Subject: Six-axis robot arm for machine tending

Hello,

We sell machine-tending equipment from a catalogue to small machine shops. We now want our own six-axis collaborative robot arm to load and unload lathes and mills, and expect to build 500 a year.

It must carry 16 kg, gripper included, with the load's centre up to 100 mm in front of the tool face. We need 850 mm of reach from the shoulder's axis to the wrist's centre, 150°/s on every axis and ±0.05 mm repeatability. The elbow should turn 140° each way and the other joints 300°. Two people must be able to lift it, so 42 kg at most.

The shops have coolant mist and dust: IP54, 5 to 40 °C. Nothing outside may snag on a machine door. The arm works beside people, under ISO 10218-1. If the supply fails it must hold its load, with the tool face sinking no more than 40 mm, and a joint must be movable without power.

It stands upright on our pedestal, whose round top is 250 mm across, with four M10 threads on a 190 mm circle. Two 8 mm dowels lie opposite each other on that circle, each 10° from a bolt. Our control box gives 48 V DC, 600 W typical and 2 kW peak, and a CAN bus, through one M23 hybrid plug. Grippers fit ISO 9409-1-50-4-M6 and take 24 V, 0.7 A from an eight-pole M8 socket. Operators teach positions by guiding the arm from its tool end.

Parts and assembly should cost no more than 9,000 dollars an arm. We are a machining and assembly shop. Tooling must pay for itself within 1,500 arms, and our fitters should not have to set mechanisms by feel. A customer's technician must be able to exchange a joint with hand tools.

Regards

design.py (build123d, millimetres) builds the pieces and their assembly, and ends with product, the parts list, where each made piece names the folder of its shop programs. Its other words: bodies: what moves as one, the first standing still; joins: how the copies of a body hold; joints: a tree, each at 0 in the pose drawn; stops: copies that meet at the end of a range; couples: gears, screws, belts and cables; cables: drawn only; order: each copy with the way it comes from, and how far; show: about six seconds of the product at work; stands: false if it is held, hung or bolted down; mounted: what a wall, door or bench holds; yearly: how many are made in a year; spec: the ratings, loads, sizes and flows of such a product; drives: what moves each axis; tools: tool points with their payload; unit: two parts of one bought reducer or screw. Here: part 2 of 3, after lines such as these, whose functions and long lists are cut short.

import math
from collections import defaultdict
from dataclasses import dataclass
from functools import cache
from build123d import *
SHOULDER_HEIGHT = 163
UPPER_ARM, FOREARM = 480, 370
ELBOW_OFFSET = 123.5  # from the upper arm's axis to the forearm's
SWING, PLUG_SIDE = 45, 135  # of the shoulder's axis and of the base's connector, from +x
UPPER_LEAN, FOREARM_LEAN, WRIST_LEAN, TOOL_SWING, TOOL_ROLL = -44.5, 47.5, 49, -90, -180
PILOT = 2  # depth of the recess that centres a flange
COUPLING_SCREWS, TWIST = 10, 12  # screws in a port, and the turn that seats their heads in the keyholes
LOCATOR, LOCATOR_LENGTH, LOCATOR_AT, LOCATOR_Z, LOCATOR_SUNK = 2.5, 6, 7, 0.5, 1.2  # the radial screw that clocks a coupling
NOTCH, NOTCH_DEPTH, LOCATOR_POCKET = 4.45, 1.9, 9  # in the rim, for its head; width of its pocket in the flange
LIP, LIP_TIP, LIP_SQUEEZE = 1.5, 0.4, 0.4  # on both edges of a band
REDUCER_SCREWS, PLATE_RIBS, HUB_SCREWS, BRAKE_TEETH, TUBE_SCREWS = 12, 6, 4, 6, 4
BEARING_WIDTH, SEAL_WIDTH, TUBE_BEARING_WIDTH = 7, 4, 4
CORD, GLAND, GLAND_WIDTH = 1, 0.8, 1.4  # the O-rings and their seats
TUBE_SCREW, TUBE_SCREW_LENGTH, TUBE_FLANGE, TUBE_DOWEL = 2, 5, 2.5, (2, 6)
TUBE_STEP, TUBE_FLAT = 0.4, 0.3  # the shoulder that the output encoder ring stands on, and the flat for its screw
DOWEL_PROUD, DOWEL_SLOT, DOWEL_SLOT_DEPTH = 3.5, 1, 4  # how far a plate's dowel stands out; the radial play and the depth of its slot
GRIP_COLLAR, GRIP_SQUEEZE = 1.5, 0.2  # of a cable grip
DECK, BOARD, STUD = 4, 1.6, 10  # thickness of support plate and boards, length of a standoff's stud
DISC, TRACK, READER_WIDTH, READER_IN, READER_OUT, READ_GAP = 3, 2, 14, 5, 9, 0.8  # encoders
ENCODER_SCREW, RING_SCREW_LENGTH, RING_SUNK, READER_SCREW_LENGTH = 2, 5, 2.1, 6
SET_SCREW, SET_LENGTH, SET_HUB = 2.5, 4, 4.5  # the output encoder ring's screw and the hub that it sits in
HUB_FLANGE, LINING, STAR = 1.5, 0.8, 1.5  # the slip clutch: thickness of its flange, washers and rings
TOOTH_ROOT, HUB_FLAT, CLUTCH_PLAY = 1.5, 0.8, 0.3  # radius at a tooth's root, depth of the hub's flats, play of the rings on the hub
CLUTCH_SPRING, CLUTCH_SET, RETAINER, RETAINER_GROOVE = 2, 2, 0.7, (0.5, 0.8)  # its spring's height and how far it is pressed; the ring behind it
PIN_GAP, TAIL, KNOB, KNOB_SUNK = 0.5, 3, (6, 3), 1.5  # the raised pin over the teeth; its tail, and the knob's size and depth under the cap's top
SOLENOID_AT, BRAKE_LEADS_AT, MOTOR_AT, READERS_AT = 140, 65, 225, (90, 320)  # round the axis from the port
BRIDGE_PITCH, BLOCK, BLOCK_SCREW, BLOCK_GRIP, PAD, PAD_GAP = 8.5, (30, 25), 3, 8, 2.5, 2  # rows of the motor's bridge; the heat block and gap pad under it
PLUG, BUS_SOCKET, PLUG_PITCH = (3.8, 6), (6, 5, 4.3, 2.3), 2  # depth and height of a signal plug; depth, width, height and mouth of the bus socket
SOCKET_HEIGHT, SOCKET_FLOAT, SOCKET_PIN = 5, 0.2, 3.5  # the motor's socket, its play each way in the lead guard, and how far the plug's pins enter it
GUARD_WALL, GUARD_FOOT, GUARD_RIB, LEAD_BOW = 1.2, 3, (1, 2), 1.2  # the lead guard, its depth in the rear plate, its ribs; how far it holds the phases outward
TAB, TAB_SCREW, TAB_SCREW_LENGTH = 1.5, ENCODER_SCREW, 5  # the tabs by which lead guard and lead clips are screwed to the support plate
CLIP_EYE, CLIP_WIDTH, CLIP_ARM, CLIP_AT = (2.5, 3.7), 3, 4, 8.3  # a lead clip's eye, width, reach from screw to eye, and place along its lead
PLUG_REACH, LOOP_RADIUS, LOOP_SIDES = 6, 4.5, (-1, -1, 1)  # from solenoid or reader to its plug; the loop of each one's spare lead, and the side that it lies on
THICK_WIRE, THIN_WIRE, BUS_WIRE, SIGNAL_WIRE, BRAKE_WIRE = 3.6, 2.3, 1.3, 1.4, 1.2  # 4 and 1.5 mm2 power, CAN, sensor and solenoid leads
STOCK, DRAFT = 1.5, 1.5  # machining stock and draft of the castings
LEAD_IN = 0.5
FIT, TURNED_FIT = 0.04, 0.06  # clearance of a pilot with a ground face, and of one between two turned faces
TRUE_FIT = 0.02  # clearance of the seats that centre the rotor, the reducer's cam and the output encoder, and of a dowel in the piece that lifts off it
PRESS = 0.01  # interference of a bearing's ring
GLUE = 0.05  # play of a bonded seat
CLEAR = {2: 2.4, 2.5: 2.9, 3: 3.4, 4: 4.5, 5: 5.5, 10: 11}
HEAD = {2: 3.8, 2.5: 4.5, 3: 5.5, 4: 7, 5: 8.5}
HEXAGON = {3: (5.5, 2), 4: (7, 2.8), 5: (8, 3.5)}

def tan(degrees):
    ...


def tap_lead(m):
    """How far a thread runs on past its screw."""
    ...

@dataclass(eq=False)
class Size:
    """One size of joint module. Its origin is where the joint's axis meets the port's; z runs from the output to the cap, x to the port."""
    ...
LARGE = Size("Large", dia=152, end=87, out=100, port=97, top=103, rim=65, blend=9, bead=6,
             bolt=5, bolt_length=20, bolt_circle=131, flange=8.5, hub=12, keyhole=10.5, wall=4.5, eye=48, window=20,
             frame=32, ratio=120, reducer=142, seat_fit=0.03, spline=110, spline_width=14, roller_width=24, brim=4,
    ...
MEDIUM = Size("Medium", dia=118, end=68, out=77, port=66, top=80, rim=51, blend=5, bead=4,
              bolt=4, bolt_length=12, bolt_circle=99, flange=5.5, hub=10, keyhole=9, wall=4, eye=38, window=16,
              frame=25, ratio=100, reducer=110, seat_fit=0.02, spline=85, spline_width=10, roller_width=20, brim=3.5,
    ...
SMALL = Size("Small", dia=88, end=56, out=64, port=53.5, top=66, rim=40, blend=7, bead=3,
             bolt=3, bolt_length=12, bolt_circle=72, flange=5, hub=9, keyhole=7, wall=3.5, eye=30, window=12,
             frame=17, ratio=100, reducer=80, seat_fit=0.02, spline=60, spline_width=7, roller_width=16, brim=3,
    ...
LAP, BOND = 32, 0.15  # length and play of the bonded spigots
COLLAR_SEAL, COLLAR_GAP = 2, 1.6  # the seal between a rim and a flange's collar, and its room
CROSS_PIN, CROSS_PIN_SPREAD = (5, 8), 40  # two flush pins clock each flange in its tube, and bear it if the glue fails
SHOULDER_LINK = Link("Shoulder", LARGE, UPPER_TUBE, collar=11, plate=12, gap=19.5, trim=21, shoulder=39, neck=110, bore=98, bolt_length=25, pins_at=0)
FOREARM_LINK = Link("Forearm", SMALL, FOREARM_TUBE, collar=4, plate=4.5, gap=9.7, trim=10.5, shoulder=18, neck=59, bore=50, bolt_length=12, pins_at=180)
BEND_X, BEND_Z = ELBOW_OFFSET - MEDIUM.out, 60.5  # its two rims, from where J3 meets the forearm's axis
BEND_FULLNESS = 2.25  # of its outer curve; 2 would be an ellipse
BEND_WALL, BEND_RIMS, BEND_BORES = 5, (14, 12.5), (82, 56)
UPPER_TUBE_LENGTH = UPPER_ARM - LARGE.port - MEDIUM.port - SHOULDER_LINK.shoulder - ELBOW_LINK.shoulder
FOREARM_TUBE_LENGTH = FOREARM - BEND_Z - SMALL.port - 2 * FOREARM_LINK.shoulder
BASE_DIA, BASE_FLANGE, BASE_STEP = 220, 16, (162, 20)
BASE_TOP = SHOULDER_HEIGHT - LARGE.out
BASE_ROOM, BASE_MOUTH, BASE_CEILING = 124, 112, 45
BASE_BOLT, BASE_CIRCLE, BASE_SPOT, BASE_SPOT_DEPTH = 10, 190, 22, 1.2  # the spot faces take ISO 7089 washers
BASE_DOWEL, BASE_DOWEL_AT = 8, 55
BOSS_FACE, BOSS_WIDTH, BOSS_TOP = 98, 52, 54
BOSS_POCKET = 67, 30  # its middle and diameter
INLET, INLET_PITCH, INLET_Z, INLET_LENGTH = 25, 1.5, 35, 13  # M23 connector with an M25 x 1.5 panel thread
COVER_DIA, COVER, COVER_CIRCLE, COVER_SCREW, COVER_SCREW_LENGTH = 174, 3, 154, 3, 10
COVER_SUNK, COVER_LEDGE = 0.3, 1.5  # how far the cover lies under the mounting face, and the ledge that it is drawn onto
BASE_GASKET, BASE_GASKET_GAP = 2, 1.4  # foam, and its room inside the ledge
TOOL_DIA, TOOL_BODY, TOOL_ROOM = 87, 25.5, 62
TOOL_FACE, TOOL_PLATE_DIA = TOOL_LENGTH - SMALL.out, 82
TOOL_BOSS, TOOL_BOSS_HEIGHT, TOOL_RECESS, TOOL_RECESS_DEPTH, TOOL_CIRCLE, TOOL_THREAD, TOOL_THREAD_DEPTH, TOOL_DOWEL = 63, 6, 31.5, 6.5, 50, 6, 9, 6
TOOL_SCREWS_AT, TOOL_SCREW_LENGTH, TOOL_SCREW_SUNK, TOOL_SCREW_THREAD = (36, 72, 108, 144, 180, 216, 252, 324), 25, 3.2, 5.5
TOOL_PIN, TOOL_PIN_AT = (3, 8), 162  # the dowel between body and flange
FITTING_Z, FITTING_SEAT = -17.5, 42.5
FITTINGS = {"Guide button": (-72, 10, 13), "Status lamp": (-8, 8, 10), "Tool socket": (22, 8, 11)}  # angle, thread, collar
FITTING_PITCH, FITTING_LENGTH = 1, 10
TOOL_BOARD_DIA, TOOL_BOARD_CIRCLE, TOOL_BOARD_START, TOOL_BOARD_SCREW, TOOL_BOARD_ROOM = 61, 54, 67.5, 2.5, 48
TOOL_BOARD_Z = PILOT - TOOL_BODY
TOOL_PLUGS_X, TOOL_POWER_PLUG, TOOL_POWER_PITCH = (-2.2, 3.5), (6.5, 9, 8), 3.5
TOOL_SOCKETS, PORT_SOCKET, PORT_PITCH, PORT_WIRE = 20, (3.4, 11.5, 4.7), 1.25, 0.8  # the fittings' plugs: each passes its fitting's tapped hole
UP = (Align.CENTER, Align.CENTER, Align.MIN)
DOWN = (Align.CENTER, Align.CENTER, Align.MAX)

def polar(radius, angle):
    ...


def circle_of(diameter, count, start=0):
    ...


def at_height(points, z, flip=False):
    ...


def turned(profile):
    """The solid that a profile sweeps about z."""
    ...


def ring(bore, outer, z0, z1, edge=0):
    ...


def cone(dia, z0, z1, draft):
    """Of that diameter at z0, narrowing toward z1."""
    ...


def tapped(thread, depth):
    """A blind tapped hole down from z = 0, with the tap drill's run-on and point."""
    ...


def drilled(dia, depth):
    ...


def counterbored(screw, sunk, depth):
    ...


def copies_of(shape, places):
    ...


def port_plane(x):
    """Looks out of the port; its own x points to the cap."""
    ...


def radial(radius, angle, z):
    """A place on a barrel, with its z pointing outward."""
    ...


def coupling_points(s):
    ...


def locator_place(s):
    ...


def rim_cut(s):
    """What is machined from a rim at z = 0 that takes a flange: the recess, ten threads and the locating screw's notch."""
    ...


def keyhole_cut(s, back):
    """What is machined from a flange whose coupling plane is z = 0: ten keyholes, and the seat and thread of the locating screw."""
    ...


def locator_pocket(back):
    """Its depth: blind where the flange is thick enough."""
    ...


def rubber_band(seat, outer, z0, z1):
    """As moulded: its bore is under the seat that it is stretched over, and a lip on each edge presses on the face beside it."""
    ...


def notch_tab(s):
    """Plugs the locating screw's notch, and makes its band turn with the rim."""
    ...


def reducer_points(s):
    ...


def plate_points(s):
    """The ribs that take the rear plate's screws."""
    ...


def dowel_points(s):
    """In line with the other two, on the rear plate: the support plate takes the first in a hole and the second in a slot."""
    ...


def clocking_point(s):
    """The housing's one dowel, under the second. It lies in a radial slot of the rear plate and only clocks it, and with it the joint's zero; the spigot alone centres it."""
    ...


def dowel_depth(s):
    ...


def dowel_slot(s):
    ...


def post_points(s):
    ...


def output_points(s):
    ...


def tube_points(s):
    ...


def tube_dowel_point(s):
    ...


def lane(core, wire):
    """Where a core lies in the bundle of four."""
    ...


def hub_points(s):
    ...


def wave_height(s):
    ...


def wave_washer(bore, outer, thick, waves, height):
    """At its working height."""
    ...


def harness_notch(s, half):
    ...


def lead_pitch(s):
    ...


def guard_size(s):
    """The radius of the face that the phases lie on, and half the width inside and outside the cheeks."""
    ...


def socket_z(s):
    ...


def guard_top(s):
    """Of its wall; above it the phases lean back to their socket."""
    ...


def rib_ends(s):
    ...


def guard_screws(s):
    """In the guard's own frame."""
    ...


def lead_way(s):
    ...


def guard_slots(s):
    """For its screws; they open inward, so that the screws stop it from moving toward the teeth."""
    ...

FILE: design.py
def make_lead_guard(s):
    """A rigid channel, with x outward. It stands between the phases and the brake's teeth, and the rear plate's wall closes its open side.
    The ribs on its cheeks hold the motor's socket under the board's plug, so that the phases need no slack."""
    (face, inside, outside), foot, top, back = guard_size(s), s.plate_top - GUARD_FOOT, socket_z(s) + SOCKET_HEIGHT - 1, Plane.YZ.offset(guard_size(s)[0])
    upright = (Align.CENTER, Align.MIN)
    with BuildPart() as guard:
        with BuildSketch(back):
            with Locations((0, foot)):
                Rectangle(2 * inside, guard_top(s) - foot, align=upright)
        extrude(amount=-GUARD_WALL)
        with BuildSketch(back) as cheeks:
            with Locations([(side * (inside + outside) / 2, foot) for side in (-1, 1)]):
                Rectangle(GUARD_WALL, top - foot, align=upright)
        extrude(amount=-GUARD_WALL)
        extrude(cheeks.sketch, amount=s.stator / 2 - 0.4 - face, taper=1)
        with BuildSketch(back.offset(-GUARD_WALL)):
            with Locations([(side * (inside + (GUARD_WALL / 2 - GUARD_RIB[0]) / 2), socket_z(s) + SOCKET_HEIGHT / 2) for side in (-1, 1)]):
                Rectangle(GUARD_RIB[0] + GUARD_WALL / 2, GUARD_RIB[1])
        extrude(amount=rib_ends(s)[1] - rib_ends(s)[0])
        with BuildSketch(back.offset(-GUARD_WALL)):
            with Locations([(y - math.copysign(0.5, y), s.deck + DECK) for _, y in guard_screws(s)]):
                Rectangle(6.6, TAB, align=upright)
        extrude(amount=GUARD_WALL + 2.9)
        add(guard_slots(s), mode=Mode.SUBTRACT)
    return guard.part


def rear_plate_profile(s):
    """Its wall stands round the brake and carries the support plate, whose heat it leads to the housing."""
    lip, spigot, room = s.rear_z + BEARING_WIDTH + wave_height(s), s.stator + GLUE - TRUE_FIT, s.stator + 1.5
    return [(s.bearing + 0.02, s.rear_z, LEAD_IN), (spigot, s.rear_z, LEAD_IN), (spigot, s.sleeve_top), (s.plate_dia, s.sleeve_top), (s.plate_dia, s.deck, 0.3), (room, s.deck), (room, s.plate_top),
            (s.bearing - 5, s.plate_top), (s.bearing - 5, lip), (s.bearing + 0.02, lip)]


def post_thread(s):
    return STUD - DECK + tap_lead(s.post)


def make_rear_plate(s):
    with BuildPart() as plate:
        add(turned(rear_plate_profile(s)))
        with BuildSketch(Plane.XY.offset(s.deck)):
            add([harness_notch(s, s.window / 2 + 2), lead_way(s)])
        extrude(amount=s.rear_z - s.deck, mode=Mode.SUBTRACT)
        with BuildSketch(Plane.XY.offset(s.sleeve_top)):
            add(dowel_slot(s))
        extrude(amount=DOWEL_SLOT_DEPTH, mode=Mode.SUBTRACT)
        add(copies_of(drilled(s.dowel[0], dowel_depth(s)), at_height(dowel_points(s), s.deck)), mode=Mode.SUBTRACT)
        add(copies_of(counterbored(s.post, s.brake_room, s.deck - s.sleeve_top), at_height(plate_points(s), s.deck)), mode=Mode.SUBTRACT)
        add(copies_of(tapped(s.post, post_thread(s)), at_height(post_points(s), s.deck)), mode=Mode.SUBTRACT)
    return plate.part


# ---------------------------------------------------------------- pin brake with a slip clutch, and the encoders
# The clutch's spring presses the toothed ring between two friction washers. At a friction of 0.35 it slips at 6.1, 3.0 and 0.7 N m,
# which is 730, 300 and 70 N m at the joint: over twice the 252, 113 and 28 that the load asks, and up to a friction of 0.42 under the reducers' momentary 892, 369 and 143.
# With 16 kg at full reach the clutches alone stop J2 within 3 degrees from 1 m/s, and J2 and J3 within 27 and 33 degrees from their top speeds.
# A pin that falls at full speed stops only the toothed ring, with 1.2, 1 and 0.1 J. The largest buffer gives 1.6 mm at 1400 N, which is 650 MPa in its hardened pin.
def retainer_seat(s):
    return s.barrel - 2 * RETAINER_GROOVE[0]


def brake_hub_profile(s):
    low, flange, spigot, top, groove = s.shaft_top - PILOT, s.shaft_top + HUB_FLANGE, s.tube + 6 - FIT, s.hub_top + DISC, s.retainer_z + RETAINER
    return [(s.bore, s.shaft_top), (s.shaft + PRESS + FIT, s.shaft_top), (s.shaft + PRESS + FIT, low, 0.3), (s.barrel, low), (s.barrel, s.shaft_top), (s.ring_dia, s.shaft_top), (s.ring_dia, flange),
            (s.barrel, flange), (s.barrel, groove - RETAINER_GROOVE[1]), (retainer_seat(s), groove - RETAINER_GROOVE[1]), (retainer_seat(s), groove), (s.barrel, groove),
            (s.barrel, s.hub_top, 0.3), (spigot, s.hub_top), (spigot, top, 0.3), (s.bore, top)]


def hub_sunk(s):
    return s.hub_top - s.shaft_top - s.hub_grip


def ring_points(s):
    """The motor encoder ring's screws, inside its track."""
    return circle_of(s.tube + 11, 2, 90)


RING_THREAD = RING_SCREW_LENGTH - (DISC - RING_SUNK) + tap_lead(ENCODER_SCREW)


def make_brake_hub(s):
    """Two flats turn the clamp ring with it."""
    with BuildPart() as hub:
        add(turned(brake_hub_profile(s)))
        with BuildSketch(Plane.XY.offset(s.hub_top)):
            with PolarLocations(s.barrel / 2 - HUB_FLAT, 2):
                Rectangle(2, s.barrel, align=(Align.MIN, Align.CENTER))
        extrude(amount=s.star_z + STAR - s.hub_top, mode=Mode.SUBTRACT)
        add(copies_of(counterbored(s.hub_screw, hub_sunk(s), s.hub_top - s.shaft_top), at_height(hub_points(s), s.hub_top)), mode=Mode.SUBTRACT)
        add(copies_of(tapped(ENCODER_SCREW, RING_THREAD), at_height(ring_points(s), s.hub_top)), mode=Mode.SUBTRACT)
    return hub.part


def make_friction_washer(s):
    return ring(s.barrel + CLUTCH_PLAY, s.ring_dia, 0, LINING)


def make_clamp_ring(s):
    with BuildPart() as clamp:
        with BuildSketch(Plane.XY.offset(s.clamp_z)):
            Circle(s.ring_dia / 2)
        extrude(amount=STAR)
        with BuildSketch(Plane.XY.offset(s.clamp_z)):
            Circle((s.barrel + CLUTCH_PLAY) / 2)
            Rectangle(s.barrel - 2 * HUB_FLAT + CLUTCH_PLAY, s.ring_dia, mode=Mode.INTERSECT)
        extrude(amount=STAR, mode=Mode.SUBTRACT)
    return clamp.part


def make_clutch_spring(s):
    return wave_washer(s.barrel + 0.4, s.barrel + 0.4 + 2 * s.clutch_spring[3], *s.clutch_spring[:2], CLUTCH_SPRING)


def make_retaining_ring(s):
    """It backs the whole width of the clutch's spring."""
    return ring(retainer_seat(s), s.barrel + 0.4 + 2 * s.clutch_spring[3], 0, RETAINER)


def make_toothed_ring(s):
    """Thin, so that the pin has little to stop. The teeth reach just past the pin's middle."""
    tip = s.pin_radius + s.buffer[0] / 10
    with BuildPart() as star:
        with BuildSketch(Plane.XY.offset(s.star_z)):
            Circle(s.ring_dia / 2)
            with PolarLocations(tip, BRAKE_TEETH):
                RectangleRounded(tip - s.barrel / 2, s.tooth, 0.5, align=(Align.MAX, Align.CENTER))
            fillet(vertices().filter_by(lambda v: abs(math.hypot(v.X, v.Y) - s.ring_dia / 2) < 0.01), TOOTH_ROOT)
            Circle((s.barrel + CLUTCH_PLAY) / 2, mode=Mode.SUBTRACT)
        extrude(amount=STAR)
    return star.part


def pin_tip(s):
    """Of the raised pin, from the top of the support plate."""
    return s.star_z + STAR + PIN_GAP - s.deck - DECK


def armature(s):
    """The raised plunger's head: its diameter, underside and top."""
    return s.solenoid[0] / 2, s.solenoid[1] - 6, s.solenoid[1] - 3


def make_solenoid(s):
    """Tubular; its nose screws into the support plate and guides the pin."""
    (can, high), (head, under, roof), guide = s.solenoid, armature(s), s.pin + 0.08
    return turned([(guide, -DECK), (s.nose[0], -DECK, LEAD_IN), (s.nose[0], 0), (can, 0), (can, high, 0.5), (TAIL + 0.4, high), (TAIL + 0.4, roof), (head + 0.4, roof), (head + 0.4, under - s.stroke), (guide, under - s.stroke)])


def make_brake_pin(s):
    """The solenoid's plunger, drawn in. Its tail passes the board and ends in the cap's hole: with the plug out, two fingers lift the knob and free the joint without power."""
    (head, under, roof), tip, top = armature(s), pin_tip(s), s.top - KNOB_SUNK - s.deck - DECK
    return turned([(0, tip), (s.pin - 1, tip, 0.3), (s.pin - 1, tip + s.buffer[1]), (s.pin, tip + s.buffer[1]), (s.pin, under), (head, under), (head, roof), (TAIL, roof),
                   (TAIL, top - KNOB[1]), (KNOB[0], top - KNOB[1], 0.4), (KNOB[0], top, 0.8), (0, top)])


def make_brake_buffer(s):
    return ring(s.pin - 1 - 2 * PRESS, s.buffer[0], 0, s.buffer[1], 0.3)


def reader_points(s):
    return [tuple(Vector(s.disc / 2 + 5.5, y).rotate(Axis.Z, angle))[:2] for angle in READERS_AT for y in (-4.5, 4.5)]


def wide_notch(s):
    return 1.5 * s.terminal + 3.5


def block_points(s):
    return [(side * (BLOCK[0] / 2 - 4.5), s.bridge_y + side * BRIDGE_PITCH / 2) for side in (-1, 1)] if s.cooled else []


def lead_exits(s):
    """Where the leads of the solenoid and of the two readers start, with x along them."""
    return [brake_leads(s) * Pos(s.solenoid[0] / 2, 0), *[Rot(0, 0, angle) * Pos(s.disc / 2 + READER_OUT, 0) for angle in READERS_AT]]


def clip_places(s):
    """Each clip's screw stands in the middle of its lead's loop."""
    return [start * Pos(CLIP_AT, side * CLIP_ARM) * Rot(0, 0, 90 + 90 * side) for start, side in zip(lead_exits(s), LOOP_SIDES)]


def tab_points(s):
    """The screws of the lead guard and of the three clips."""
    return [tuple(place.position)[:2] for place in [Rot(0, 0, MOTOR_AT) * Pos(p) for p in guard_screws(s)] + clip_places(s)]


def make_lead_clip():
    """About its screw; the lead runs along x through the eye."""
    with BuildPart() as clip:
        with BuildSketch():
            Circle(HEAD[TAB_SCREW] / 2 + 0.1)
            Rectangle(CLIP_WIDTH, CLIP_ARM, align=(Align.CENTER, Align.MIN))
            Circle(CLEAR[TAB_SCREW] / 2, mode=Mode.SUBTRACT)
        extrude(amount=TAB)
        with Locations(Location((0, CLIP_ARM, CLIP_EYE[1] / 2), (0, 90, 0))):
            Cylinder(CLIP_EYE[1] / 2, CLIP_WIDTH)
            Cylinder(CLIP_EYE[0] / 2, CLIP_WIDTH, mode=Mode.SUBTRACT)
    return clip.part


def make_support_plate(s):
    """It roofs the brake's room."""
    with BuildPart() as plate:
        with BuildSketch(Plane.XY.offset(s.deck)):
            Circle(s.plate_dia / 2)
            Circle(s.disc / 2 + 1, mode=Mode.SUBTRACT)
            add([harness_notch(s, wide_notch(s)), lead_way(s), dowel_slot(s)], mode=Mode.SUBTRACT)
            for dia, points in ((CLEAR[s.post], post_points(s)), (s.dowel[0] + TRUE_FIT, dowel_points(s)[:1]), (ENCODER_SCREW, reader_points(s)), (TAB_SCREW, tab_points(s)),
                                (BLOCK_SCREW, block_points(s)), (s.nose[0], [polar(s.pin_radius, SOLENOID_AT)])):
                for x, y in points:
                    with Locations((x, y)):
                        Circle(dia / 2, mode=Mode.SUBTRACT)
        extrude(amount=DECK)
    return plate.part


def block_height(s):
    return s.posts[0] - PAD_GAP


def make_heat_block(s):
    """It leads the bridge's heat, 12 W at most, from the gap pad to the support plate."""
    with BuildPart() as block:
        with Locations((0, s.bridge_y)):
            Box(*BLOCK, block_height(s), align=UP)
        add(copies_of(counterbored(BLOCK_SCREW, block_height(s) - BLOCK_GRIP, block_height(s)), at_height(block_points(s), block_height(s))), mode=Mode.SUBTRACT)
    return block.part


def make_gap_pad():
    with BuildPart() as pad:
        Box(*BLOCK, PAD, align=UP)
    return pad.part


def make_motor_encoder_ring(s):
    with BuildPart() as encoder:
        add(ring(s.tube + 6, s.disc, 0, DISC, 0.2))
        add(copies_of(counterbored(ENCODER_SCREW, RING_SUNK, DISC), at_height(ring_points(s), DISC)), mode=Mode.SUBTRACT)
    return encoder.part


def set_screw_place(s):
    """Where its socket lies when its tip bears on the wire tube's flat."""
    return radial(s.ring_seat / 2 - TUBE_FLAT + SET_LENGTH, s.set_at, DISC + SET_HUB / 2)


def make_output_encoder_ring(s):
    """The tube's shoulder sets its gap to the reader, and the flat under its screw clocks it."""
    bore, hub = s.ring_seat + TRUE_FIT, s.ring_seat - 2 * TUBE_FLAT + 2 * SET_LENGTH
    with BuildPart() as encoder:
        add(turned([(bore, 0, 0.1), (s.disc, 0, 0.2), (s.disc, DISC, 0.2), (hub, DISC), (hub, DISC + SET_HUB, 0.3), (bore, DISC + SET_HUB)]))
        add(set_screw_place(s) * Pos(0, 0, 1) * drilled(SET_SCREW, SET_LENGTH + 2), mode=Mode.SUBTRACT)
    return encoder.part


def make_set_screw():
    with BuildPart() as screw:
        add(turned([(0, -SET_LENGTH), (SET_SCREW, -SET_LENGTH, 0.3), (SET_SCREW, 0), (0, 0)]))
        with BuildSketch():
            RegularPolygon(0.65, 6, major_radius=False)
        extrude(amount=-1.56, mode=Mode.SUBTRACT)
    return screw.part


def make_encoder_reader():
    """About the ring's rim, x outward; it reads through the window in its top. Its holes fit their screws closely."""
    with BuildPart() as reader:
        with BuildSketch(Plane.XY.offset(-DISC / 2)):
            with Locations(((READER_OUT - READER_IN) / 2, 0)):
                RectangleRounded(READER_IN + READER_OUT, READER_WIDTH, 1.5)
            with Locations((5.5, -4.5), (5.5, 4.5)):
                Circle(ENCODER_SCREW / 2 + TRUE_FIT, mode=Mode.SUBTRACT)
        extrude(amount=DISC)
        with Locations((-0.3 - TRACK / 2, 0, DISC / 2)):
            Box(TRACK, 6, 0.3, align=DOWN, mode=Mode.SUBTRACT)
    return reader.part


def make_standoff(m, length):
    with BuildPart() as post:
        with BuildSketch():
            RegularPolygon(HEXAGON[m][0] / 2, 6, major_radius=False)
        extrude(amount=length)
        add(turned([(0, 0), (m, 0), (m, -STUD, 0.3), (0, -STUD)]))
        add(Pos(0, 0, length) * drilled(m, standoff_thread(length)), mode=Mode.SUBTRACT)
    return post.part


def standoff_thread(length):
    return min(STUD, length - 4)


# ---------------------------------------------------------------- boards and their connectors
def make_drive_board(s):
    with BuildPart() as board:
        with BuildSketch():
            Circle(s.board_dia / 2)
            Circle(s.tube_bore / 2, mode=Mode.SUBTRACT)
            with Locations(polar(s.pin_radius, SOLENOID_AT)):
                Circle(KNOB[0] / 2 + 0.5, mode=Mode.SUBTRACT)
            add(harness_notch(s, wide_notch(s)), mode=Mode.SUBTRACT)
            with Locations(post_points(s)):
                Circle(board_hole(s.post) / 2, mode=Mode.SUBTRACT)
            for name, (count, pitch, drill) in heavy_pins(s).items():
                with Locations(pin_points(drive_connectors(s)[name], count, pitch)):
                    Circle(drill / 2, mode=Mode.SUBTRACT)
        extrude(amount=BOARD)
    return board.part


def heavy_pins(s):
    """Count, pitch and hole of the pins that carry the supply and the phases."""
    terminal = 2, s.terminal, 0.5 + s.terminal / 5
    return {"port power": terminal, "shaft power": terminal, "motor": (3, lead_pitch(s), round(0.5 * s.lead + 0.6, 1))}


def pin_points(connector, count, pitch):
    _, (x, y), angle, _ = connector
    return [(x + u, y + v) for u, v in (polar((k - (count - 1) / 2) * pitch, angle + 90) for k in range(count))]


def board_hole(m):
    return m + (0.3 if m > 3 else 0.2)


def bend_room(wire):
    return 3.7 * wire


def terminal_size(pitch):
    """Depth, width, height and the mouths' height."""
    return 1.5 * pitch, 2 * pitch, 1.9 * pitch, 0.75 * pitch


def loop_reach(wire, high):
    """A core leaves the board's grip upright, arches over and comes down level to a mouth at that height: the arch's radius, and how far off the mouth lies."""
    radius = 3.4 * wire
    return radius, radius + 2 * math.sqrt(radius ** 2 - (radius - (GRIP_COLLAR + radius - high) / 2) ** 2)


def brake_leads(s):
    """The solenoid's place, with x along its leads."""
    return Pos(*polar(s.pin_radius, SOLENOID_AT)) * Rot(0, 0, BRAKE_LEADS_AT)


def drive_connectors(s):
    """Each connector's piece, middle (x, y), heading and side of the board."""
    (depth, _, _, high), terminal, mouth = terminal_size(s.terminal), f"Power terminal {s.terminal:g} mm", s.wire_x - bend_room(s.wire)
    power, bus = lane("red", s.shaft_wire)[0] - loop_reach(s.shaft_wire, high)[1], lane("blue", s.shaft_wire)[0] + loop_reach(BUS_WIRE, BUS_SOCKET[3])[1]
    return {"port power": (terminal, (mouth - depth / 2, -s.terminal - 0.5), 0, 1), "port bus": ("Bus socket", (mouth - BUS_SOCKET[0] / 2, 5), 0, 1),
            "shaft power": (terminal, (round(power, 1) - depth / 2, 0), 0, 1), "shaft bus": ("Bus socket", (round(bus, 1) + BUS_SOCKET[0] / 2, 0), 180, 1),
            "motor": (f"{s.name} motor plug", polar(s.lead_radius, MOTOR_AT), MOTOR_AT, -1),
            "brake": ("Two-pole plug", tuple((brake_leads(s) * Pos(s.solenoid[0] / 2 + PLUG_REACH, 0)).position)[:2], BRAKE_LEADS_AT, -1),
            **{f"encoder {k + 1}": ("Encoder plug", polar(s.disc / 2 + READER_OUT + PLUG_REACH, angle), angle, -1) for k, angle in enumerate(READERS_AT)}}


def tool_connectors():
    """The first pins of the two plugs in the middle lie on the side that the red and blue cores come down."""
    return {"power": ("Tool power plug", (TOOL_PLUGS_X[0], 0), 180, 1), "bus": ("Two-pole plug", (TOOL_PLUGS_X[1], 0), 180, 1),
            **{name: ("Tool port socket" if name == "Tool socket" else "Two-pole plug", polar(TOOL_SOCKETS, angle), angle, 1) for name, (angle, *_) in FITTINGS.items()}}


def make_power_terminal(pitch):
    """Two screw clamps; the wires enter from +x."""
    depth, width, high, mouth = terminal_size(pitch)
    with BuildPart() as block:
        Box(depth, width, high, align=UP)
        chamfer(block.edges().filter_by(Axis.Y).group_by(Axis.Z)[-1], 0.25 * pitch)
        for y in (-pitch / 2, pitch / 2):
            add([Pos(0, y, high) * drilled(0.65 * pitch, 2), Location((depth / 2, y, mouth), (0, 90, 0)) * drilled(0.62 * pitch, 1)], mode=Mode.SUBTRACT)
    return block.part


def make_bus_socket():
    """With its latching plug in it, entered from +x. The plug passes the smallest wire bush."""
    depth, width, high, _ = BUS_SOCKET
    with BuildPart() as socket:
        Box(depth, width, high, align=UP)
        with Locations((1, 0, high)):
            Box(depth - 2, 2.5, 0.5, align=UP)
    return socket.part


def make_upright_plug(depth, width, high):
    """A keyed plug in its header; the wires enter from above."""
    with BuildPart() as plug:
        Box(depth, width, high - 1.5, align=UP)
        Box(depth - 1, width - 1, high, align=UP)
        with Locations((depth / 2 - 0.5, 0, 0)):
            Box(1, 2, high, align=UP)
    return plug.part


def motor_plug_size(s):
    return s.lead + 3.5, 3 * lead_pitch(s) + 1.5, s.lead + 6


def motor_pins(s):
    """Their diameter and places."""
    return heavy_pins(s)["motor"][2] - 0.2, [(0, k * lead_pitch(s)) for k in (-1, 0, 1)]


def make_motor_plug(s):
    """Its three pins find the socket as the board is set down on its posts."""
    (depth, width, high), (pin, points) = motor_plug_size(s), motor_pins(s)
    with BuildPart() as plug:
        Box(depth, width, high, align=UP)
        add(copies_of(turned([(0, 0), (pin, 0), (pin, SOCKET_PIN, 0.4), (0, SOCKET_PIN)]), at_height(points, high)))
    return plug.part


def make_motor_socket(s):
    """On the ends of the phases. It slides onto the guard's ribs from outside, and the latch in each groove catches behind them. Each contact has a funnel."""
    (depth, width, _), (pin, points), (rib, high), (start, end) = motor_plug_size(s), motor_pins(s), GUARD_RIB, (x - s.lead_radius for x in rib_ends(s))
    floor, latch = width / 2 - rib, 0.4 + SOCKET_FLOAT
    with BuildPart() as socket:
        Box(depth, width, SOCKET_HEIGHT, align=UP)
        with BuildSketch(Plane.XY.offset(SOCKET_HEIGHT / 2)):
            Polygon((-depth / 2, floor), (start - SOCKET_FLOAT - 0.3, floor + latch), (start - SOCKET_FLOAT, floor + latch), (start - SOCKET_FLOAT, floor), (end + SOCKET_FLOAT, floor),
                    (end + SOCKET_FLOAT, width / 2), (-depth / 2, width / 2), align=None)
            mirror(about=Plane.XZ)
        extrude(amount=high / 2 + 0.05, both=True, mode=Mode.SUBTRACT)
        with Locations(at_height(points, SOCKET_HEIGHT)):
            CounterSinkHole(pin / 2, pin / 2 + LEAD_IN, SOCKET_PIN + 0.3, 90)
    return socket.part


def tool_board_points():
    return circle_of(TOOL_BOARD_CIRCLE, 4, TOOL_BOARD_START)


def make_tool_board():
    with BuildPart() as board:
        with BuildSketch():
            Circle(TOOL_BOARD_DIA / 2)
            with Locations(tool_board_points()):
                Circle(board_hole(TOOL_BOARD_SCREW) / 2, mode=Mode.SUBTRACT)
        extrude(amount=BOARD)
    return board.part


# ---------------------------------------------------------------- tubes and their flanges
def link_flange_profile(k):
    s, end, spigot = k.size, k.shoulder + LAP, k.socket - BOND
    land, lining = s.land, max(k.bore, spigot - 7)
    collar = [(land, COLLAR_GAP), (s.port_dia, COLLAR_GAP), (s.port_dia, k.collar), (land, k.collar)] if k.collar else []
    inside = [(lining, k.shoulder + 1), (k.bore, k.shoulder - 2)] if lining > k.bore else []
    return [(k.bore, -PILOT, LEAD_IN), (land, -PILOT, LEAD_IN), *collar, (land, k.plate), (k.neck, k.plate), (k.neck, k.gap), (land, k.gap), (land, k.trim), (s.port_dia, k.trim),
            (s.port_dia, k.trim + 1.5), (k.tube[0], k.shoulder), (spigot, k.shoulder), (spigot, end, 1), (lining, end), *inside]


def cross_pin_places(k, z):
    """At the tube's skin, pointing outward."""
    return [radial(k.tube[0] / 2, k.pins_at + side * CROSS_PIN_SPREAD, z) for side in (-1, 1)]


def make_link_flange(k):
    with BuildPart() as flange:
        add(turned(link_flange_profile(k)))
        add(keyhole_cut(k.size, k.plate), mode=Mode.SUBTRACT)
        add(copies_of(drilled(CROSS_PIN[0], CROSS_PIN[1] + 2), cross_pin_places(k, k.shoulder + LAP / 2)), mode=Mode.SUBTRACT)
    return flange.part


def head_room(s):
    """The hollow in a rubber ring that lies over the locating screw's head"""
    with BuildPart() as room:
        with Locations(Rot(0, 0, LOCATOR_AT) * Pos(s.pilot / 2 - 1, 0, 0)):
            Box(4.4, HEAD[LOCATOR] + 0.1, 2 * LOCATOR_Z + HEAD[LOCATOR] + 0.5)
    return room.part


def make_trim_ring(k):
    with BuildPart() as trim:
        add(rubber_band(k.size.land, k.size.port_dia + 1.6, k.collar, k.trim))
        if not k.collar:  # it lies on the rim, over the locating screw's head
            add(notch_tab(k.size))
            add(head_room(k.size), mode=Mode.SUBTRACT)
    return trim.part


def make_collar_seal(k):
    """As moulded. It is pressed flush into the joint between rim and collar, and its patch shuts the locating screw's notch and pocket."""
    s, low, high = k.size, (COLLAR_GAP - COLLAR_SEAL) / 2, (COLLAR_GAP + COLLAR_SEAL) / 2
    with BuildPart() as seal:
        add(turned([(s.land - 0.4, low, LEAD_IN), (s.port_dia, low), (s.port_dia, high), (s.land - 0.4, high, LEAD_IN)]))
        add(notch_tab(s))
        with Locations(Rot(0, 0, LOCATOR_AT) * Pos(s.pilot / 2 + 1.3, 0, low)):
            Box(2.6, LOCATOR_POCKET + 0.6, locator_pocket(k.plate) - PILOT + LIP_SQUEEZE - low, align=UP)
        add(head_room(s), mode=Mode.SUBTRACT)
    return seal.part


def tube_profile(k, length):
    outer, bore = k.tube[0], k.tube[0] - 2 * k.tube[1]
    return [(k.socket, 0, LEAD_IN), (outer, 0), (outer, length), (k.socket, length, LEAD_IN), (k.socket, length - LAP - 1), (bore, length - LAP - 2), (bore, LAP + 2), (k.socket, LAP + 1)]


def tube_pin_places(k, length):
    return cross_pin_places(k, LAP / 2) + cross_pin_places(k, length - LAP / 2)


def make_link_tube(k, length):
    with BuildPart() as tube:
        add(turned(tube_profile(k, length)))
        add(copies_of(drilled(CROSS_PIN[0], CROSS_PIN[1]), tube_pin_places(k, length)), mode=Mode.SUBTRACT)
    return tube.part


def make_upper_arm_tube():
    return make_link_tube(SHOULDER_LINK, UPPER_TUBE_LENGTH)


def make_forearm_tube():
    return make_link_tube(FOREARM_LINK, FOREARM_TUBE_LENGTH)


# ---------------------------------------------------------------- elbow bend: x runs to J3, z up the forearm
BEND_RIM_PLANES = port_plane(BEND_X), Plane(origin=(0, 0, BEND_Z), x_dir=(-1, 0, 0), z_dir=(0, 0, 1))

def bend_body(wall):
    """Round sections that fan out from the inner corner, from J3's diameter to the forearm's."""
    big, small, sections = MEDIUM.port_dia / 2, SMALL.port_dia / 2, []
    for k in range(7):
        cos, sin = (abs(v) for v in polar(1, 15 * k))
        swell = (sin ** BEND_FULLNESS + cos ** BEND_FULLNESS) ** (-1 / BEND_FULLNESS)
        outer = Vector(BEND_X - (BEND_X + small) * sin * swell, 0, BEND_Z - (BEND_Z + big) * cos * swell)
        inner = Vector(BEND_X - (BEND_X - small) * sin, 0, BEND_Z - (BEND_Z - big) * cos)
        plane = Plane(origin=(outer + inner) / 2, x_dir=inner - outer, z_dir=(outer - inner).cross(Vector(0, 1, 0)))
        sections.append(Face(Wire.make_circle((outer - inner).length / 2 - wall, plane)))
    with BuildPart() as body:
        loft(sections)
    return body.part


@cache
def bend_core(prints=STOCK):
    """The room in it"""
    with BuildPart() as core:
        add(bend_body(BEND_WALL))
        for plane, rim in zip(BEND_RIM_PLANES, BEND_RIMS):
            split(bisect_by=plane.offset(-rim), keep=Keep.BOTTOM)
        for plane, rim, bore in zip(BEND_RIM_PLANES, BEND_RIMS, BEND_BORES):
            with Locations(plane.offset(-rim - 1)):
                Cylinder(bore / 2, rim + 1 + prints, align=UP)
    return core.part


def make_elbow_bend():
    with BuildPart() as bend:
        add(bend_body(0))
        for cut in (bend_core(), BEND_RIM_PLANES[0] * rim_cut(MEDIUM), BEND_RIM_PLANES[1] * rim_cut(SMALL)):
            add(cut, mode=Mode.SUBTRACT)
    return bend.part


# ---------------------------------------------------------------- base: x runs to the connector
BASE_BOLTS, COVER_POINTS = circle_of(BASE_CIRCLE, 4, 45), circle_of(COVER_CIRCLE, 4, 45)
BASE_DOWELS = circle_of(BASE_CIRCLE, 2, BASE_DOWEL_AT + 90)
COVER_SEAT = COVER_SUNK + COVER
GASKET_SEAT, GASKET_BORE = COVER_SEAT + BASE_GASKET_GAP, COVER_DIA - 2 * COVER_LEDGE
BASE_GASKET_DIA = GASKET_BORE - 0.4
COVER_RECESS = [(COVER_DIA + 0.6, 0), (COVER_DIA + 0.6, COVER_SEAT), (GASKET_BORE, COVER_SEAT), (GASKET_BORE, GASKET_SEAT)]
COVER_THREAD = COVER_SCREW_LENGTH - COVER - BASE_GASKET_GAP + tap_lead(COVER_SCREW)


@cache
def base_outside():
    low, high = -STOCK, BASE_TOP + STOCK
    lean = lambda z0, z1: 2 * (z1 - z0) * tan(1)
    with BuildPart() as body:
        add(turned([(0, low), (BASE_DIA, low), (BASE_DIA - lean(low, BASE_FLANGE), BASE_FLANGE, 1.5), (BASE_STEP[0] + 0.2, BASE_FLANGE), (*BASE_STEP, 1),
                    (LARGE.dia - 0.5 + lean(BASE_STEP[1], high), BASE_STEP[1]), (LARGE.dia - 0.5, high), (0, high)]))
        with BuildPart() as boss:
            with BuildSketch(Plane.XY.offset(BASE_FLANGE - 1)):
                with Locations((BOSS_FACE + STOCK, 0)):
                    RectangleRounded(40, BOSS_WIDTH, 4, align=(Align.MAX, Align.CENTER))
            extrude(amount=BOSS_TOP - BASE_FLANGE + 1, taper=1)
            fillet(boss.faces().sort_by(Axis.Z)[-1].edges(), 2.5)
    return body.part


def base_opening():
    with BuildSketch() as opening:
        Circle(BASE_ROOM / 2)
        with Locations((BOSS_POCKET[0], 0)):
            Circle(BOSS_POCKET[1] / 2)
        fillet(vertices().filter_by(lambda v: abs(v.Y) > 1), 5)
    return opening.sketch


@cache
def base_room():
    with BuildPart() as room:
        with BuildSketch(Plane.XY.offset(-STOCK)):
            add(base_opening())
        extrude(amount=BASE_CEILING + STOCK + 3, taper=DRAFT)
        add(cone(BASE_MOUTH + 1, BASE_CEILING, BASE_TOP + STOCK, DRAFT))
    return room.part


def make_base():
    with BuildPart() as base:
        add(base_outside())
        add(base_room(), mode=Mode.SUBTRACT)
        add(turned([(0, -5), (BASE_DIA + 5, -5), (BASE_DIA + 5, 0), *COVER_RECESS, (0, GASKET_SEAT)]), mode=Mode.SUBTRACT)
        add(Pos(0, 0, BASE_TOP) * rim_cut(LARGE), mode=Mode.SUBTRACT)
        with Locations(at_height(BASE_BOLTS, BASE_FLANGE)):
            CounterBoreHole(CLEAR[BASE_BOLT] / 2, BASE_SPOT / 2, BASE_SPOT_DEPTH, BASE_FLANGE)
        add(copies_of(drilled(BASE_DOWEL, BASE_FLANGE), at_height(BASE_DOWELS, BASE_FLANGE)), mode=Mode.SUBTRACT)
        add(copies_of(tapped(COVER_SCREW, COVER_THREAD), at_height(COVER_POINTS, GASKET_SEAT, flip=True)), mode=Mode.SUBTRACT)
        add(radial(BOSS_FACE, 0, INLET_Z) * turned([(0, 3), (INLET + 7, 3), (INLET + 7, 0), (INLET, 0), (INLET, -INLET_LENGTH - 1), (INLET - INLET_PITCH, -INLET_LENGTH - 1),
                                                    (INLET - INLET_PITCH, -30), (0, -30)]), mode=Mode.SUBTRACT)
    return base.part


def make_base_cover():
    with BuildPart() as cover:
        Cylinder(COVER_DIA / 2, COVER, align=UP)
        with Locations(at_height(COVER_POINTS, 0, flip=True)):
            CounterSinkHole(CLEAR[COVER_SCREW] / 2, 1.12 * COVER_SCREW, counter_sink_angle=90)
    return cover.part


def make_base_gasket():
    """It seals round the opening and round each of the cover's screws."""
    with BuildPart() as gasket:
        with BuildSketch():
            Circle(BASE_GASKET_DIA / 2)
            add(base_opening(), mode=Mode.SUBTRACT)
            with Locations(COVER_POINTS):
                Circle(CLEAR[COVER_SCREW] / 2, mode=Mode.SUBTRACT)
        extrude(amount=BASE_GASKET)
    return gasket.part


def make_base_connector():
    with BuildPart() as plug:
        add(turned([(0, -INLET_LENGTH), (INLET, -INLET_LENGTH, 0.8), (INLET, 0), (INLET - 1, 0), (INLET - 1, 11), (23, 11), (23, 24, 0.8), (19, 24), (19, 14), (0, 14)]))
        with BuildSketch():
            RegularPolygon(13.5, 6, major_radius=False)
        extrude(amount=5)
        with Locations(at_height(circle_of(10, 6), 14)):
            Cylinder(1, 7, align=UP)
    return plug.part


# ---------------------------------------------------------------- tool end
TOOL_SCREW_POINTS = [polar(SMALL.bolt_circle / 2, angle) for angle in TOOL_SCREWS_AT]
TOOL_POINTS, TOOL_DOWEL_POINT, TOOL_PIN_POINT = circle_of(TOOL_CIRCLE, 4, 45), (TOOL_CIRCLE / 2, 0), polar(SMALL.bolt_circle / 2, TOOL_PIN_AT)
TOOL_BODY_PROFILE = [(TOOL_ROOM, -TOOL_BODY, LEAD_IN), (TOOL_DIA, -TOOL_BODY, 1.5), (TOOL_DIA, 0), (SMALL.pilot, 0, LEAD_IN), (SMALL.pilot, -PILOT), (TOOL_ROOM, -PILOT, LEAD_IN)]
TOOL_FLANGE_PROFILE = [(0, TOOL_RECESS_DEPTH - TOOL_FACE), (TOOL_RECESS, TOOL_RECESS_DEPTH - TOOL_FACE), (TOOL_RECESS, -TOOL_FACE, LEAD_IN), (TOOL_BOSS - 0.02, -TOOL_FACE, 0.8),
                       (TOOL_BOSS - 0.02, TOOL_BOSS_HEIGHT - TOOL_FACE), (TOOL_PLATE_DIA, TOOL_BOSS_HEIGHT - TOOL_FACE, 2), (TOOL_PLATE_DIA, -TOOL_BODY), (TOOL_ROOM - TURNED_FIT, -TOOL_BODY),
                       (TOOL_ROOM - TURNED_FIT, TOOL_BOARD_Z, LEAD_IN), (TOOL_BOARD_ROOM + 2, TOOL_BOARD_Z), (TOOL_BOARD_ROOM + 2, -TOOL_BODY - 0.2), (0, -TOOL_BODY - 0.2)]
TOOL_BOARD_SCREW_LENGTH, TOOL_BOARD_THREAD, TOOL_DOWEL_DEPTH = 6, 5.2, 7


def make_tool_body():
    with BuildPart() as body:
        add(turned(TOOL_BODY_PROFILE))
        add(rim_cut(SMALL), mode=Mode.SUBTRACT)
        add(copies_of(counterbored(SMALL.bolt, TOOL_SCREW_SUNK, TOOL_BODY), at_height(TOOL_SCREW_POINTS, -PILOT)), mode=Mode.SUBTRACT)
        add(copies_of(drilled(TOOL_PIN[0] + TRUE_FIT, TOOL_PIN[1] / 2 + 0.5), at_height([TOOL_PIN_POINT], -TOOL_BODY, flip=True)), mode=Mode.SUBTRACT)
        for angle, thread, collar in FITTINGS.values():
            add(radial(FITTING_SEAT, angle, FITTING_Z) * turned([(0, 3), (collar + 0.5, 3), (collar + 0.5, 0), (thread, 0), (thread, -15), (0, -15)]), mode=Mode.SUBTRACT)
    return body.part


def make_tool_flange():
    with BuildPart() as flange:
        add(turned(TOOL_FLANGE_PROFILE))
        add(copies_of(tapped(TOOL_THREAD, TOOL_THREAD_DEPTH), at_height(TOOL_POINTS, -TOOL_FACE, flip=True)), mode=Mode.SUBTRACT)
        add(copies_of(drilled(TOOL_DOWEL, TOOL_DOWEL_DEPTH), at_height([TOOL_DOWEL_POINT], -TOOL_FACE, flip=True)), mode=Mode.SUBTRACT)
        add(copies_of(tapped(SMALL.bolt, TOOL_SCREW_THREAD), at_height(TOOL_SCREW_POINTS, -TOOL_BODY)), mode=Mode.SUBTRACT)
        add(copies_of(drilled(TOOL_PIN[0], TOOL_PIN[1] / 2), at_height([TOOL_PIN_POINT], -TOOL_BODY)), mode=Mode.SUBTRACT)
        add(copies_of(tapped(TOOL_BOARD_SCREW, TOOL_BOARD_THREAD), at_height(tool_board_points(), TOOL_BOARD_Z)), mode=Mode.SUBTRACT)
    return flange.part


def fitting_shank(name):
    _, thread, collar = FITTINGS[name]
    return [(0, -FITTING_LENGTH), (thread, -FITTING_LENGTH, 0.5), (thread, 0), (collar, 0)]


def make_guide_button():
    return turned([*fitting_shank("Guide button"), (13, 3, 0.8), (8, 3), (8, 2.4), (7.4, 2.4), (7.4, 3.8, 0.5), (0, 3.8)])


def make_status_lamp():
    return turned([*fitting_shank("Status lamp"), (10, 2.8, 0.8), (5, 2.8), (4, 4), (0, 4.4)])


def make_tool_socket():
    return turned([*fitting_shank("Tool socket"), (11, 3, 0.5), (8, 3), (8, 9, 0.4), (5.6, 9), (5.6, 5), (0, 5)])


# ---------------------------------------------------------------- the arm in its pose
@dataclass(eq=False)
class Axle:
    """One axis: its module's frame, the rim that its output is screwed to, the bodies of housing and output, and its angle as drawn.
    The angle counts from the middle of the range, where the harness lies untwisted."""

    name: str
    size: Size
    frame: Location
    rim: Location
    body: str
    output: str
    axis: Vector
    angle: float
    swing: float = 360

    def __post_init__(self):
        self.turning = self.rim * Pos(0, 0, self.size.out)  # the module's frame, turned as its output is
        self.port = self.frame * port_plane(self.size.port).location
        self.rotor, self.pin = f"{self.name} rotor", f"{self.name} brake"
        self.carried = BODY_NAMES.index(self.body) > BODY_NAMES.index(self.output)  # the housing turns, and the output stands
        cap_side = round(self.axis.dot(Plane(self.frame).z_dir))
        self.twist = self.angle * cap_side * (-1 if self.carried else 1)  # of the harness, from the board's grip to the output's
        self.grip = self.frame * Rot(0, 0, self.twist)


def frame_at(origin, z, x):
    return Plane(origin=origin, x_dir=x, z_dir=z).location


BODY_NAMES = ["base", "shoulder", "upper arm", "forearm", "wrist 1", "wrist 2", "tool"]
PLUMB, ACROSS = Vector(0, 0, 1), Vector(polar(1, SWING))
UPPER_WAY, FOREARM_WAY, WRIST_WAY = (PLUMB.rotate(Axis((0, 0, 0), ACROSS), lean) for lean in (UPPER_LEAN, FOREARM_LEAN, WRIST_LEAN))
TOOL_WAY = ACROSS.rotate(Axis((0, 0, 0), WRIST_WAY), TOOL_SWING)
AT_J1 = PLUMB * SHOULDER_HEIGHT
AT_J2 = AT_J1 + ACROSS * (LARGE.port + LARGE.out)
AT_J3 = AT_J2 + UPPER_WAY * UPPER_ARM
AT_BEND = AT_J3 - ACROSS * ELBOW_OFFSET
AT_J4 = AT_BEND + FOREARM_WAY * FOREARM
AT_J5 = AT_J4 + ACROSS * (SMALL.out + SMALL.port)
AT_J6 = AT_J5 + WRIST_WAY * (SMALL.out + SMALL.port)
BASE_FRAME, BEND_FRAME, TOOL_FRAME = Rot(0, 0, PLUG_SIDE), frame_at(AT_BEND, FOREARM_WAY, ACROSS), frame_at(AT_J6 + TOOL_WAY * SMALL.out, -TOOL_WAY, WRIST_WAY)
BEND_TO_J3, BEND_TO_FOREARM = (BEND_FRAME * plane.location for plane in BEND_RIM_PLANES)

J1 = Axle("J1", LARGE, frame_at(AT_J1, PLUMB, ACROSS), BASE_FRAME * Pos(0, 0, BASE_TOP), "shoulder", "base", PLUMB, SWING - PLUG_SIDE)
J2 = Axle("J2", LARGE, frame_at(AT_J2, ACROSS, UPPER_WAY), J1.port, "upper arm", "shoulder", ACROSS, UPPER_LEAN)
J3 = Axle("J3", MEDIUM, frame_at(AT_J3, ACROSS, -UPPER_WAY), BEND_TO_J3, "upper arm", "forearm", ACROSS, FOREARM_LEAN - UPPER_LEAN, swing=165)
J6 = Axle("J6", SMALL, frame_at(AT_J6, -TOOL_WAY, -WRIST_WAY), TOOL_FRAME, "wrist 2", "tool", TOOL_WAY, TOOL_ROLL)
J5 = Axle("J5", SMALL, frame_at(AT_J5, -WRIST_WAY, -ACROSS), J6.port, "wrist 1", "wrist 2", WRIST_WAY, TOOL_SWING)
J4 = Axle("J4", SMALL, frame_at(AT_J4, -ACROSS, -FOREARM_WAY), J5.port, "forearm", "wrist 1", ACROSS, WRIST_LEAN - FOREARM_LEAN)
AXLES = J1, J2, J3, J4, J5, J6

# ---------------------------------------------------------------- where each copy stands, what holds it, and when it goes on
# every screw and solenoid inside a module goes in with medium threadlocker, and the bands' lips are greased
PLACES, BODIES, JOINS, ORDER = defaultdict(list), defaultdict(list, {name: [] for name in BODY_NAMES}), [], []


def enter(piece, body, *places):
    """Books copies of a piece on a body, and gives their names."""
    names = [f"{piece}-{len(PLACES[piece]) + k + 1}" for k in range(len(places))]
    PLACES[piece] += places
    BODIES[body] += names
    return names


def enter_screws(m, length, body, frame, points, z, flip=False):
    return enter(f"Screw M{m:g}x{length:g}", body, *[frame * place for place in at_height(points, z, flip)])


def enter_dowels(size, body, frame, points, z):
    return enter(f"Dowel {size[0]}x{size[1]}", body, *[frame * place for place in at_height(points, z)])


def joined(copies, other, how):
    JOINS.extend([copy, other[0], how] for copy in copies)
    return copies


def point(frame, at=(0, 0, 0)):
    return [round(v, 3) for v in (frame * Pos(at)).position]


def heading(frame, way=(0, 0, 1)):
    return [round(v, 6) for v in (frame * Pos(way)).position - frame.position]


def put(copies, frame, travel):
    """They come along the frame's z: from above, or with a negative travel from below."""
    return {"put": copies, "from": heading(frame, (0, 0, math.copysign(1, travel))), "travel": abs(travel)}


def group(name, first, *steps):
    ORDER.append({"group": name, "steps": [{"put": first}, *steps]})
    return [f"@{name}"]


def coupling_screws(s, body, rim, link=None):
    back, length = (link.plate, link.bolt_length) if link else (s.flange - PILOT, s.bolt_length)
    return put(enter(f"Coupling screw M{s.bolt}x{length}", body, *[rim * place for place in at_height(coupling_points(s), back)]), rim, 30)


def couple(unit, s, body, rim, side, link=None):
    """Twists a unit home, clocks it and covers the gap. side: 1 if the unit brings the flange, -1 if it brings the rim."""
    # the ten screws stand a turn out during the twist and are then tightened through the gap, with the band parked beside it
    ORDER.append({**put(unit, rim, 30 * side), "turn": {"at": point(rim), "axis": heading(rim), "angle": -TWIST * side}})
    ORDER.append(put(enter_screws(LOCATOR, LOCATOR_LENGTH, body, rim * locator_place(s), [(0, 0)], 0), rim * locator_place(s), 20))
    covers = [(f"{link.name} collar seal", 0)] * bool(link.collar) + [(f"{link.name} trim ring", 0)] if link else [(f"{s.name} sliding ring", 0.15), (f"{s.name} sealing band", 0)]
    ORDER.extend({"put": enter(piece, body, rim * Pos(0, 0, z)), "in_place": "opened"} for piece, z in covers)


def enter_connectors(connectors, body, frame, board):
    """Solders them to the board, whose underside is the frame's z = 0."""
    sides = {1: [], -1: []}
    for piece, (x, y), angle, side in connectors.values():
        sides[side] += joined(enter(piece, body, frame * Pos(x, y, BOARD * (side > 0)) * Rot(0, 0, angle) * Rot(90 - 90 * side, 0, 0)), board, "solder")
    return [put(copies, frame, 20 * side) for side, copies in sides.items() if copies]


def build_module(j, link=None):
    """A joint module without its cap; link: the tube flange at its port, if one sits there."""
    s, at, out = j.size, j.frame, j.turning
    fixed, turning, driven = ((lambda piece, z=0, body=body, frame=frame: enter(f"{s.name} {piece}", body, frame * Pos(0, 0, z))) for body, frame in ((j.body, at), (j.rotor, at), (j.output, out)))
    posts = lambda k, z: put(enter(f"Standoff M{s.post}x{s.posts[k]}", j.body, *[at * place for place in at_height(post_points(s), z)]), at, 40)
    deck, leads = s.deck + DECK, at * Rot(0, 0, MOTOR_AT)
    j.housing, shaft, wire_tube, output = fixed("housing"), turning("rotor shaft"), driven("wire tube"), driven("output flange")
    j.stator, j.magnets, j.cam, j.flexspline, j.spline = fixed("stator"), turning("rotor magnets"), turning("wave generator"), fixed("flexspline"), driven("circular spline")
    rotor = group(f"{j.name} rotor", shaft, put(joined(j.magnets, shaft, "glue"), at, 60),
                  put(joined(turning("bearing inner ring", s.front_z), shaft, "press") + joined(fixed("bearing outer ring", s.front_z), j.housing, "press"), at, -60),
                  put(joined(turning("bearing inner ring", s.rear_z), shaft, "press") + fixed("bearing outer ring", s.rear_z), at, 30),
                  # by its outer ring, with the shaft's other end on the anvil
                  put(joined(turning("tube bearing outer ring", s.tube_bearing_z), shaft, "press") + joined(driven("tube bearing inner ring", s.tube_bearing_z), wire_tube, "press"), at, 20),
                  put(joined(turning("tube seal", s.shaft_bottom + 0.3), shaft, "press"), at, -20))
    brake = group(f"{j.name} brake", turning("brake hub"), put(turning("friction washer", s.star_z - LINING), at, 20), put(turning("toothed ring"), at, 20),
                  put(turning("friction washer", s.star_z + STAR), at, 20), put(turning("clamp ring"), at, 20), put(turning("clutch spring", s.clamp_z + STAR), at, 20),
                  {"put": turning("retaining ring", s.retainer_z), "in_place": "wound"})
    board = fixed("drive board", s.board_z)
    drive = group(f"{j.name} drive", board, *enter_connectors(drive_connectors(s), j.body, at * Pos(0, 0, s.board_z), board))
    readers = [at * Rot(0, 0, angle) * Location((s.disc / 2, 0, deck + DISC / 2), (180 * (k == 0), 0, 0)) for k, angle in enumerate(READERS_AT)]
    nose, set_screw = at * Pos(*polar(s.pin_radius, SOLENOID_AT), deck), out * Pos(0, 0, s.disc_z) * set_screw_place(s)
    j.solenoid, j.plunger = enter(f"{s.name} solenoid", j.body, nose), enter(f"{s.name} brake pin", j.pin, nose)
    solenoid = group(f"{j.name} solenoid", j.solenoid + j.plunger, put(joined(enter(f"{s.name} brake buffer", j.pin, nose * Pos(0, 0, pin_tip(s))), j.plunger, "press"), at, -15))
    plate, guard = fixed("rear plate"), enter(f"{s.name} lead guard", j.body, leads)
    socket = joined(enter(f"{s.name} motor socket", j.body, leads * Pos(s.lead_radius, 0, socket_z(s))), guard, "snap")
    block = fixed("heat block", deck) if s.cooled else []
    cooling = [put(block, at, 60), put(enter_screws(BLOCK_SCREW, BLOCK_GRIP + DECK, j.body, at, block_points(s), deck + BLOCK_GRIP), at, 60),
               put(joined(enter("Gap pad", j.body, at * Pos(0, s.bridge_y, deck + block_height(s))), block, "glue"), at, 40)] if block else []
    return group(
        j.name, j.housing,
        put(joined(enter_dowels(s.dowel, j.body, at, [clocking_point(s)], s.sleeve_top - dowel_depth(s)), j.housing, "press"), at, 90),
        put(joined(fixed("lip seal", s.seat + GLAND), j.housing, "press"), at, -60),
        put(joined(j.stator, j.housing, "glue") + fixed("stator winding"), at, 130),  # a gauge on the dowel clocks its leads while the glue sets
        put(rotor, at, 180),  # into the housing warmed to 80 C, so that no force passes the balls
        put(fixed("wave spring", s.rear_z + BEARING_WIDTH), at, 80),
        put(group(f"{j.name} rear plate", plate, put(joined(enter_dowels(s.dowel, j.body, at, dowel_points(s), s.deck - dowel_depth(s)), plate, "press"), at, 20)), at, 90),  # while the housing is warm
        put(enter_screws(s.post, s.plate_length, j.body, at, plate_points(s), s.plate_top), at, 90),
        put(fixed("brim O-ring", s.seat + GLAND / 2), at, -60),
        put(fixed("reducer outer ring") + j.flexspline + driven("reducer inner ring") + j.spline + j.cam, at, -60),
        put(enter_screws(s.bolt, s.reducer_length, j.body, at, reducer_points(s), s.roller_z, flip=True), at, -60),
        put(enter_screws(s.hub_screw, s.hub_length, j.rotor, at, hub_points(s), s.cam_seat, flip=True), at, -30),
        put(driven("spline O-ring", s.spline_z - GLAND / 2), at, -20),
        put(output, at, -30),
        put(enter_screws(s.bolt, s.output_length, j.output, out, output_points(s), s.face + s.bolt + 0.5, flip=True), at, -40),
        put(joined(enter_dowels(TUBE_DOWEL, j.output, out, [tube_dowel_point(s)], s.face + TUBE_FLANGE - TUBE_DOWEL[1] / 2), output, "press"), at, -20),
        put(driven("tube O-ring", s.face + TUBE_FLANGE + GLAND_WIDTH / 2), at, -20),
        # a fitting cone on its end takes it through seal and bearing; it is pressed home by its flange, with a hollow anvil on the bearing's inner ring from the cap's end
        put(wire_tube, at, -170),
        put(enter_screws(TUBE_SCREW, TUBE_SCREW_LENGTH, j.output, out, tube_points(s), s.face, flip=True), at, -20),
        put(joined(driven("cable grip", s.face, frame=j.grip), wire_tube, "snap"), at, -20),
        put(brake, at, 80),
        put(enter_screws(s.hub_screw, s.hub_length, j.rotor, at, hub_points(s), s.shaft_top + s.hub_grip), at, 80),
        put(turning("motor encoder ring", s.hub_top), at, 60),
        put(enter_screws(ENCODER_SCREW, RING_SCREW_LENGTH, j.rotor, at, ring_points(s), s.hub_top + DISC - RING_SUNK), at, 60),
        put(fixed("support plate"), at, 60),
        put(solenoid, at, 70),  # first on the plate, so that its leads swing free as it is screwed in
        put(enter("Encoder reader", j.body, *readers), at, 60),
        put(enter_screws(ENCODER_SCREW, READER_SCREW_LENGTH, j.body, at, reader_points(s), deck + DISC), at, 60),
        put(guard + enter("Lead clip", j.body, *[at * Pos(0, 0, deck) * place for place in clip_places(s)]), at, 70),
        {"put": socket, "path": [heading(leads, (6, 0, 0)), heading(leads, (0, 0, 60))]},  # on its leads it has come up through both windows
        put(enter_screws(TAB_SCREW, TAB_SCREW_LENGTH, j.body, at, tab_points(s), deck + TAB), at, 60),
        put(driven("output encoder ring", s.disc_z), at, 60),
        put(enter("Set screw", j.output, set_screw), set_screw, 6),
        put(joined(enter(f"{s.name} wire bush", j.output, out * Location((0, 0, s.tube_top), (180, 0, 0))), wire_tube, "snap"), at, 20),
        posts(0, deck),
        *cooling,
        put(drive, at, 60),
        posts(1, s.board_z + BOARD),
        put(joined(enter(f"{s.name} cable grip", j.body, at * Location((0, 0, s.board_z + BOARD), (180, 0, 0))), board, "snap"), at, 20),
        coupling_screws(s, j.body, j.port, link))


def build_tube(name, body, *ends):
    """The flanges are glued in, and pinned while the glue is wet."""
    tube = enter(f"{name} tube", body, ends[0][1] * Pos(0, 0, ends[0][0].shoulder))
    pins = [rim * place for k, rim in ends for place in cross_pin_places(k, k.shoulder + LAP / 2)]
    return group(name, tube, *[put(joined(enter(f"{k.name} flange", body, rim), tube, "glue"), rim, -LAP - 10) for k, rim in ends],
                 *[put(joined(enter_dowels(CROSS_PIN, body, pin, [(0, 0)], -CROSS_PIN[1] - 0.1), tube, "press"), pin, 15) for pin in pins])


def build_base():
    inlet = BASE_FRAME * radial(BOSS_FACE, 0, INLET_Z)
    ORDER.extend([{"put": enter("Base", "base", BASE_FRAME)}, put(enter("Base connector", "base", inlet), inlet, 30), coupling_screws(LARGE, "base", J1.rim),
                  put(enter("Base gasket", "base", BASE_FRAME * Pos(0, 0, (COVER_SEAT + GASKET_SEAT - BASE_GASKET) / 2)), BASE_FRAME, -20),
                  put(enter("Base cover", "base", BASE_FRAME * Pos(0, 0, COVER_SUNK)), BASE_FRAME, -20),
                  put(enter("Cover screw", "base", *[BASE_FRAME * place for place in at_height(COVER_POINTS, COVER_SUNK, flip=True)]), BASE_FRAME, -20)])
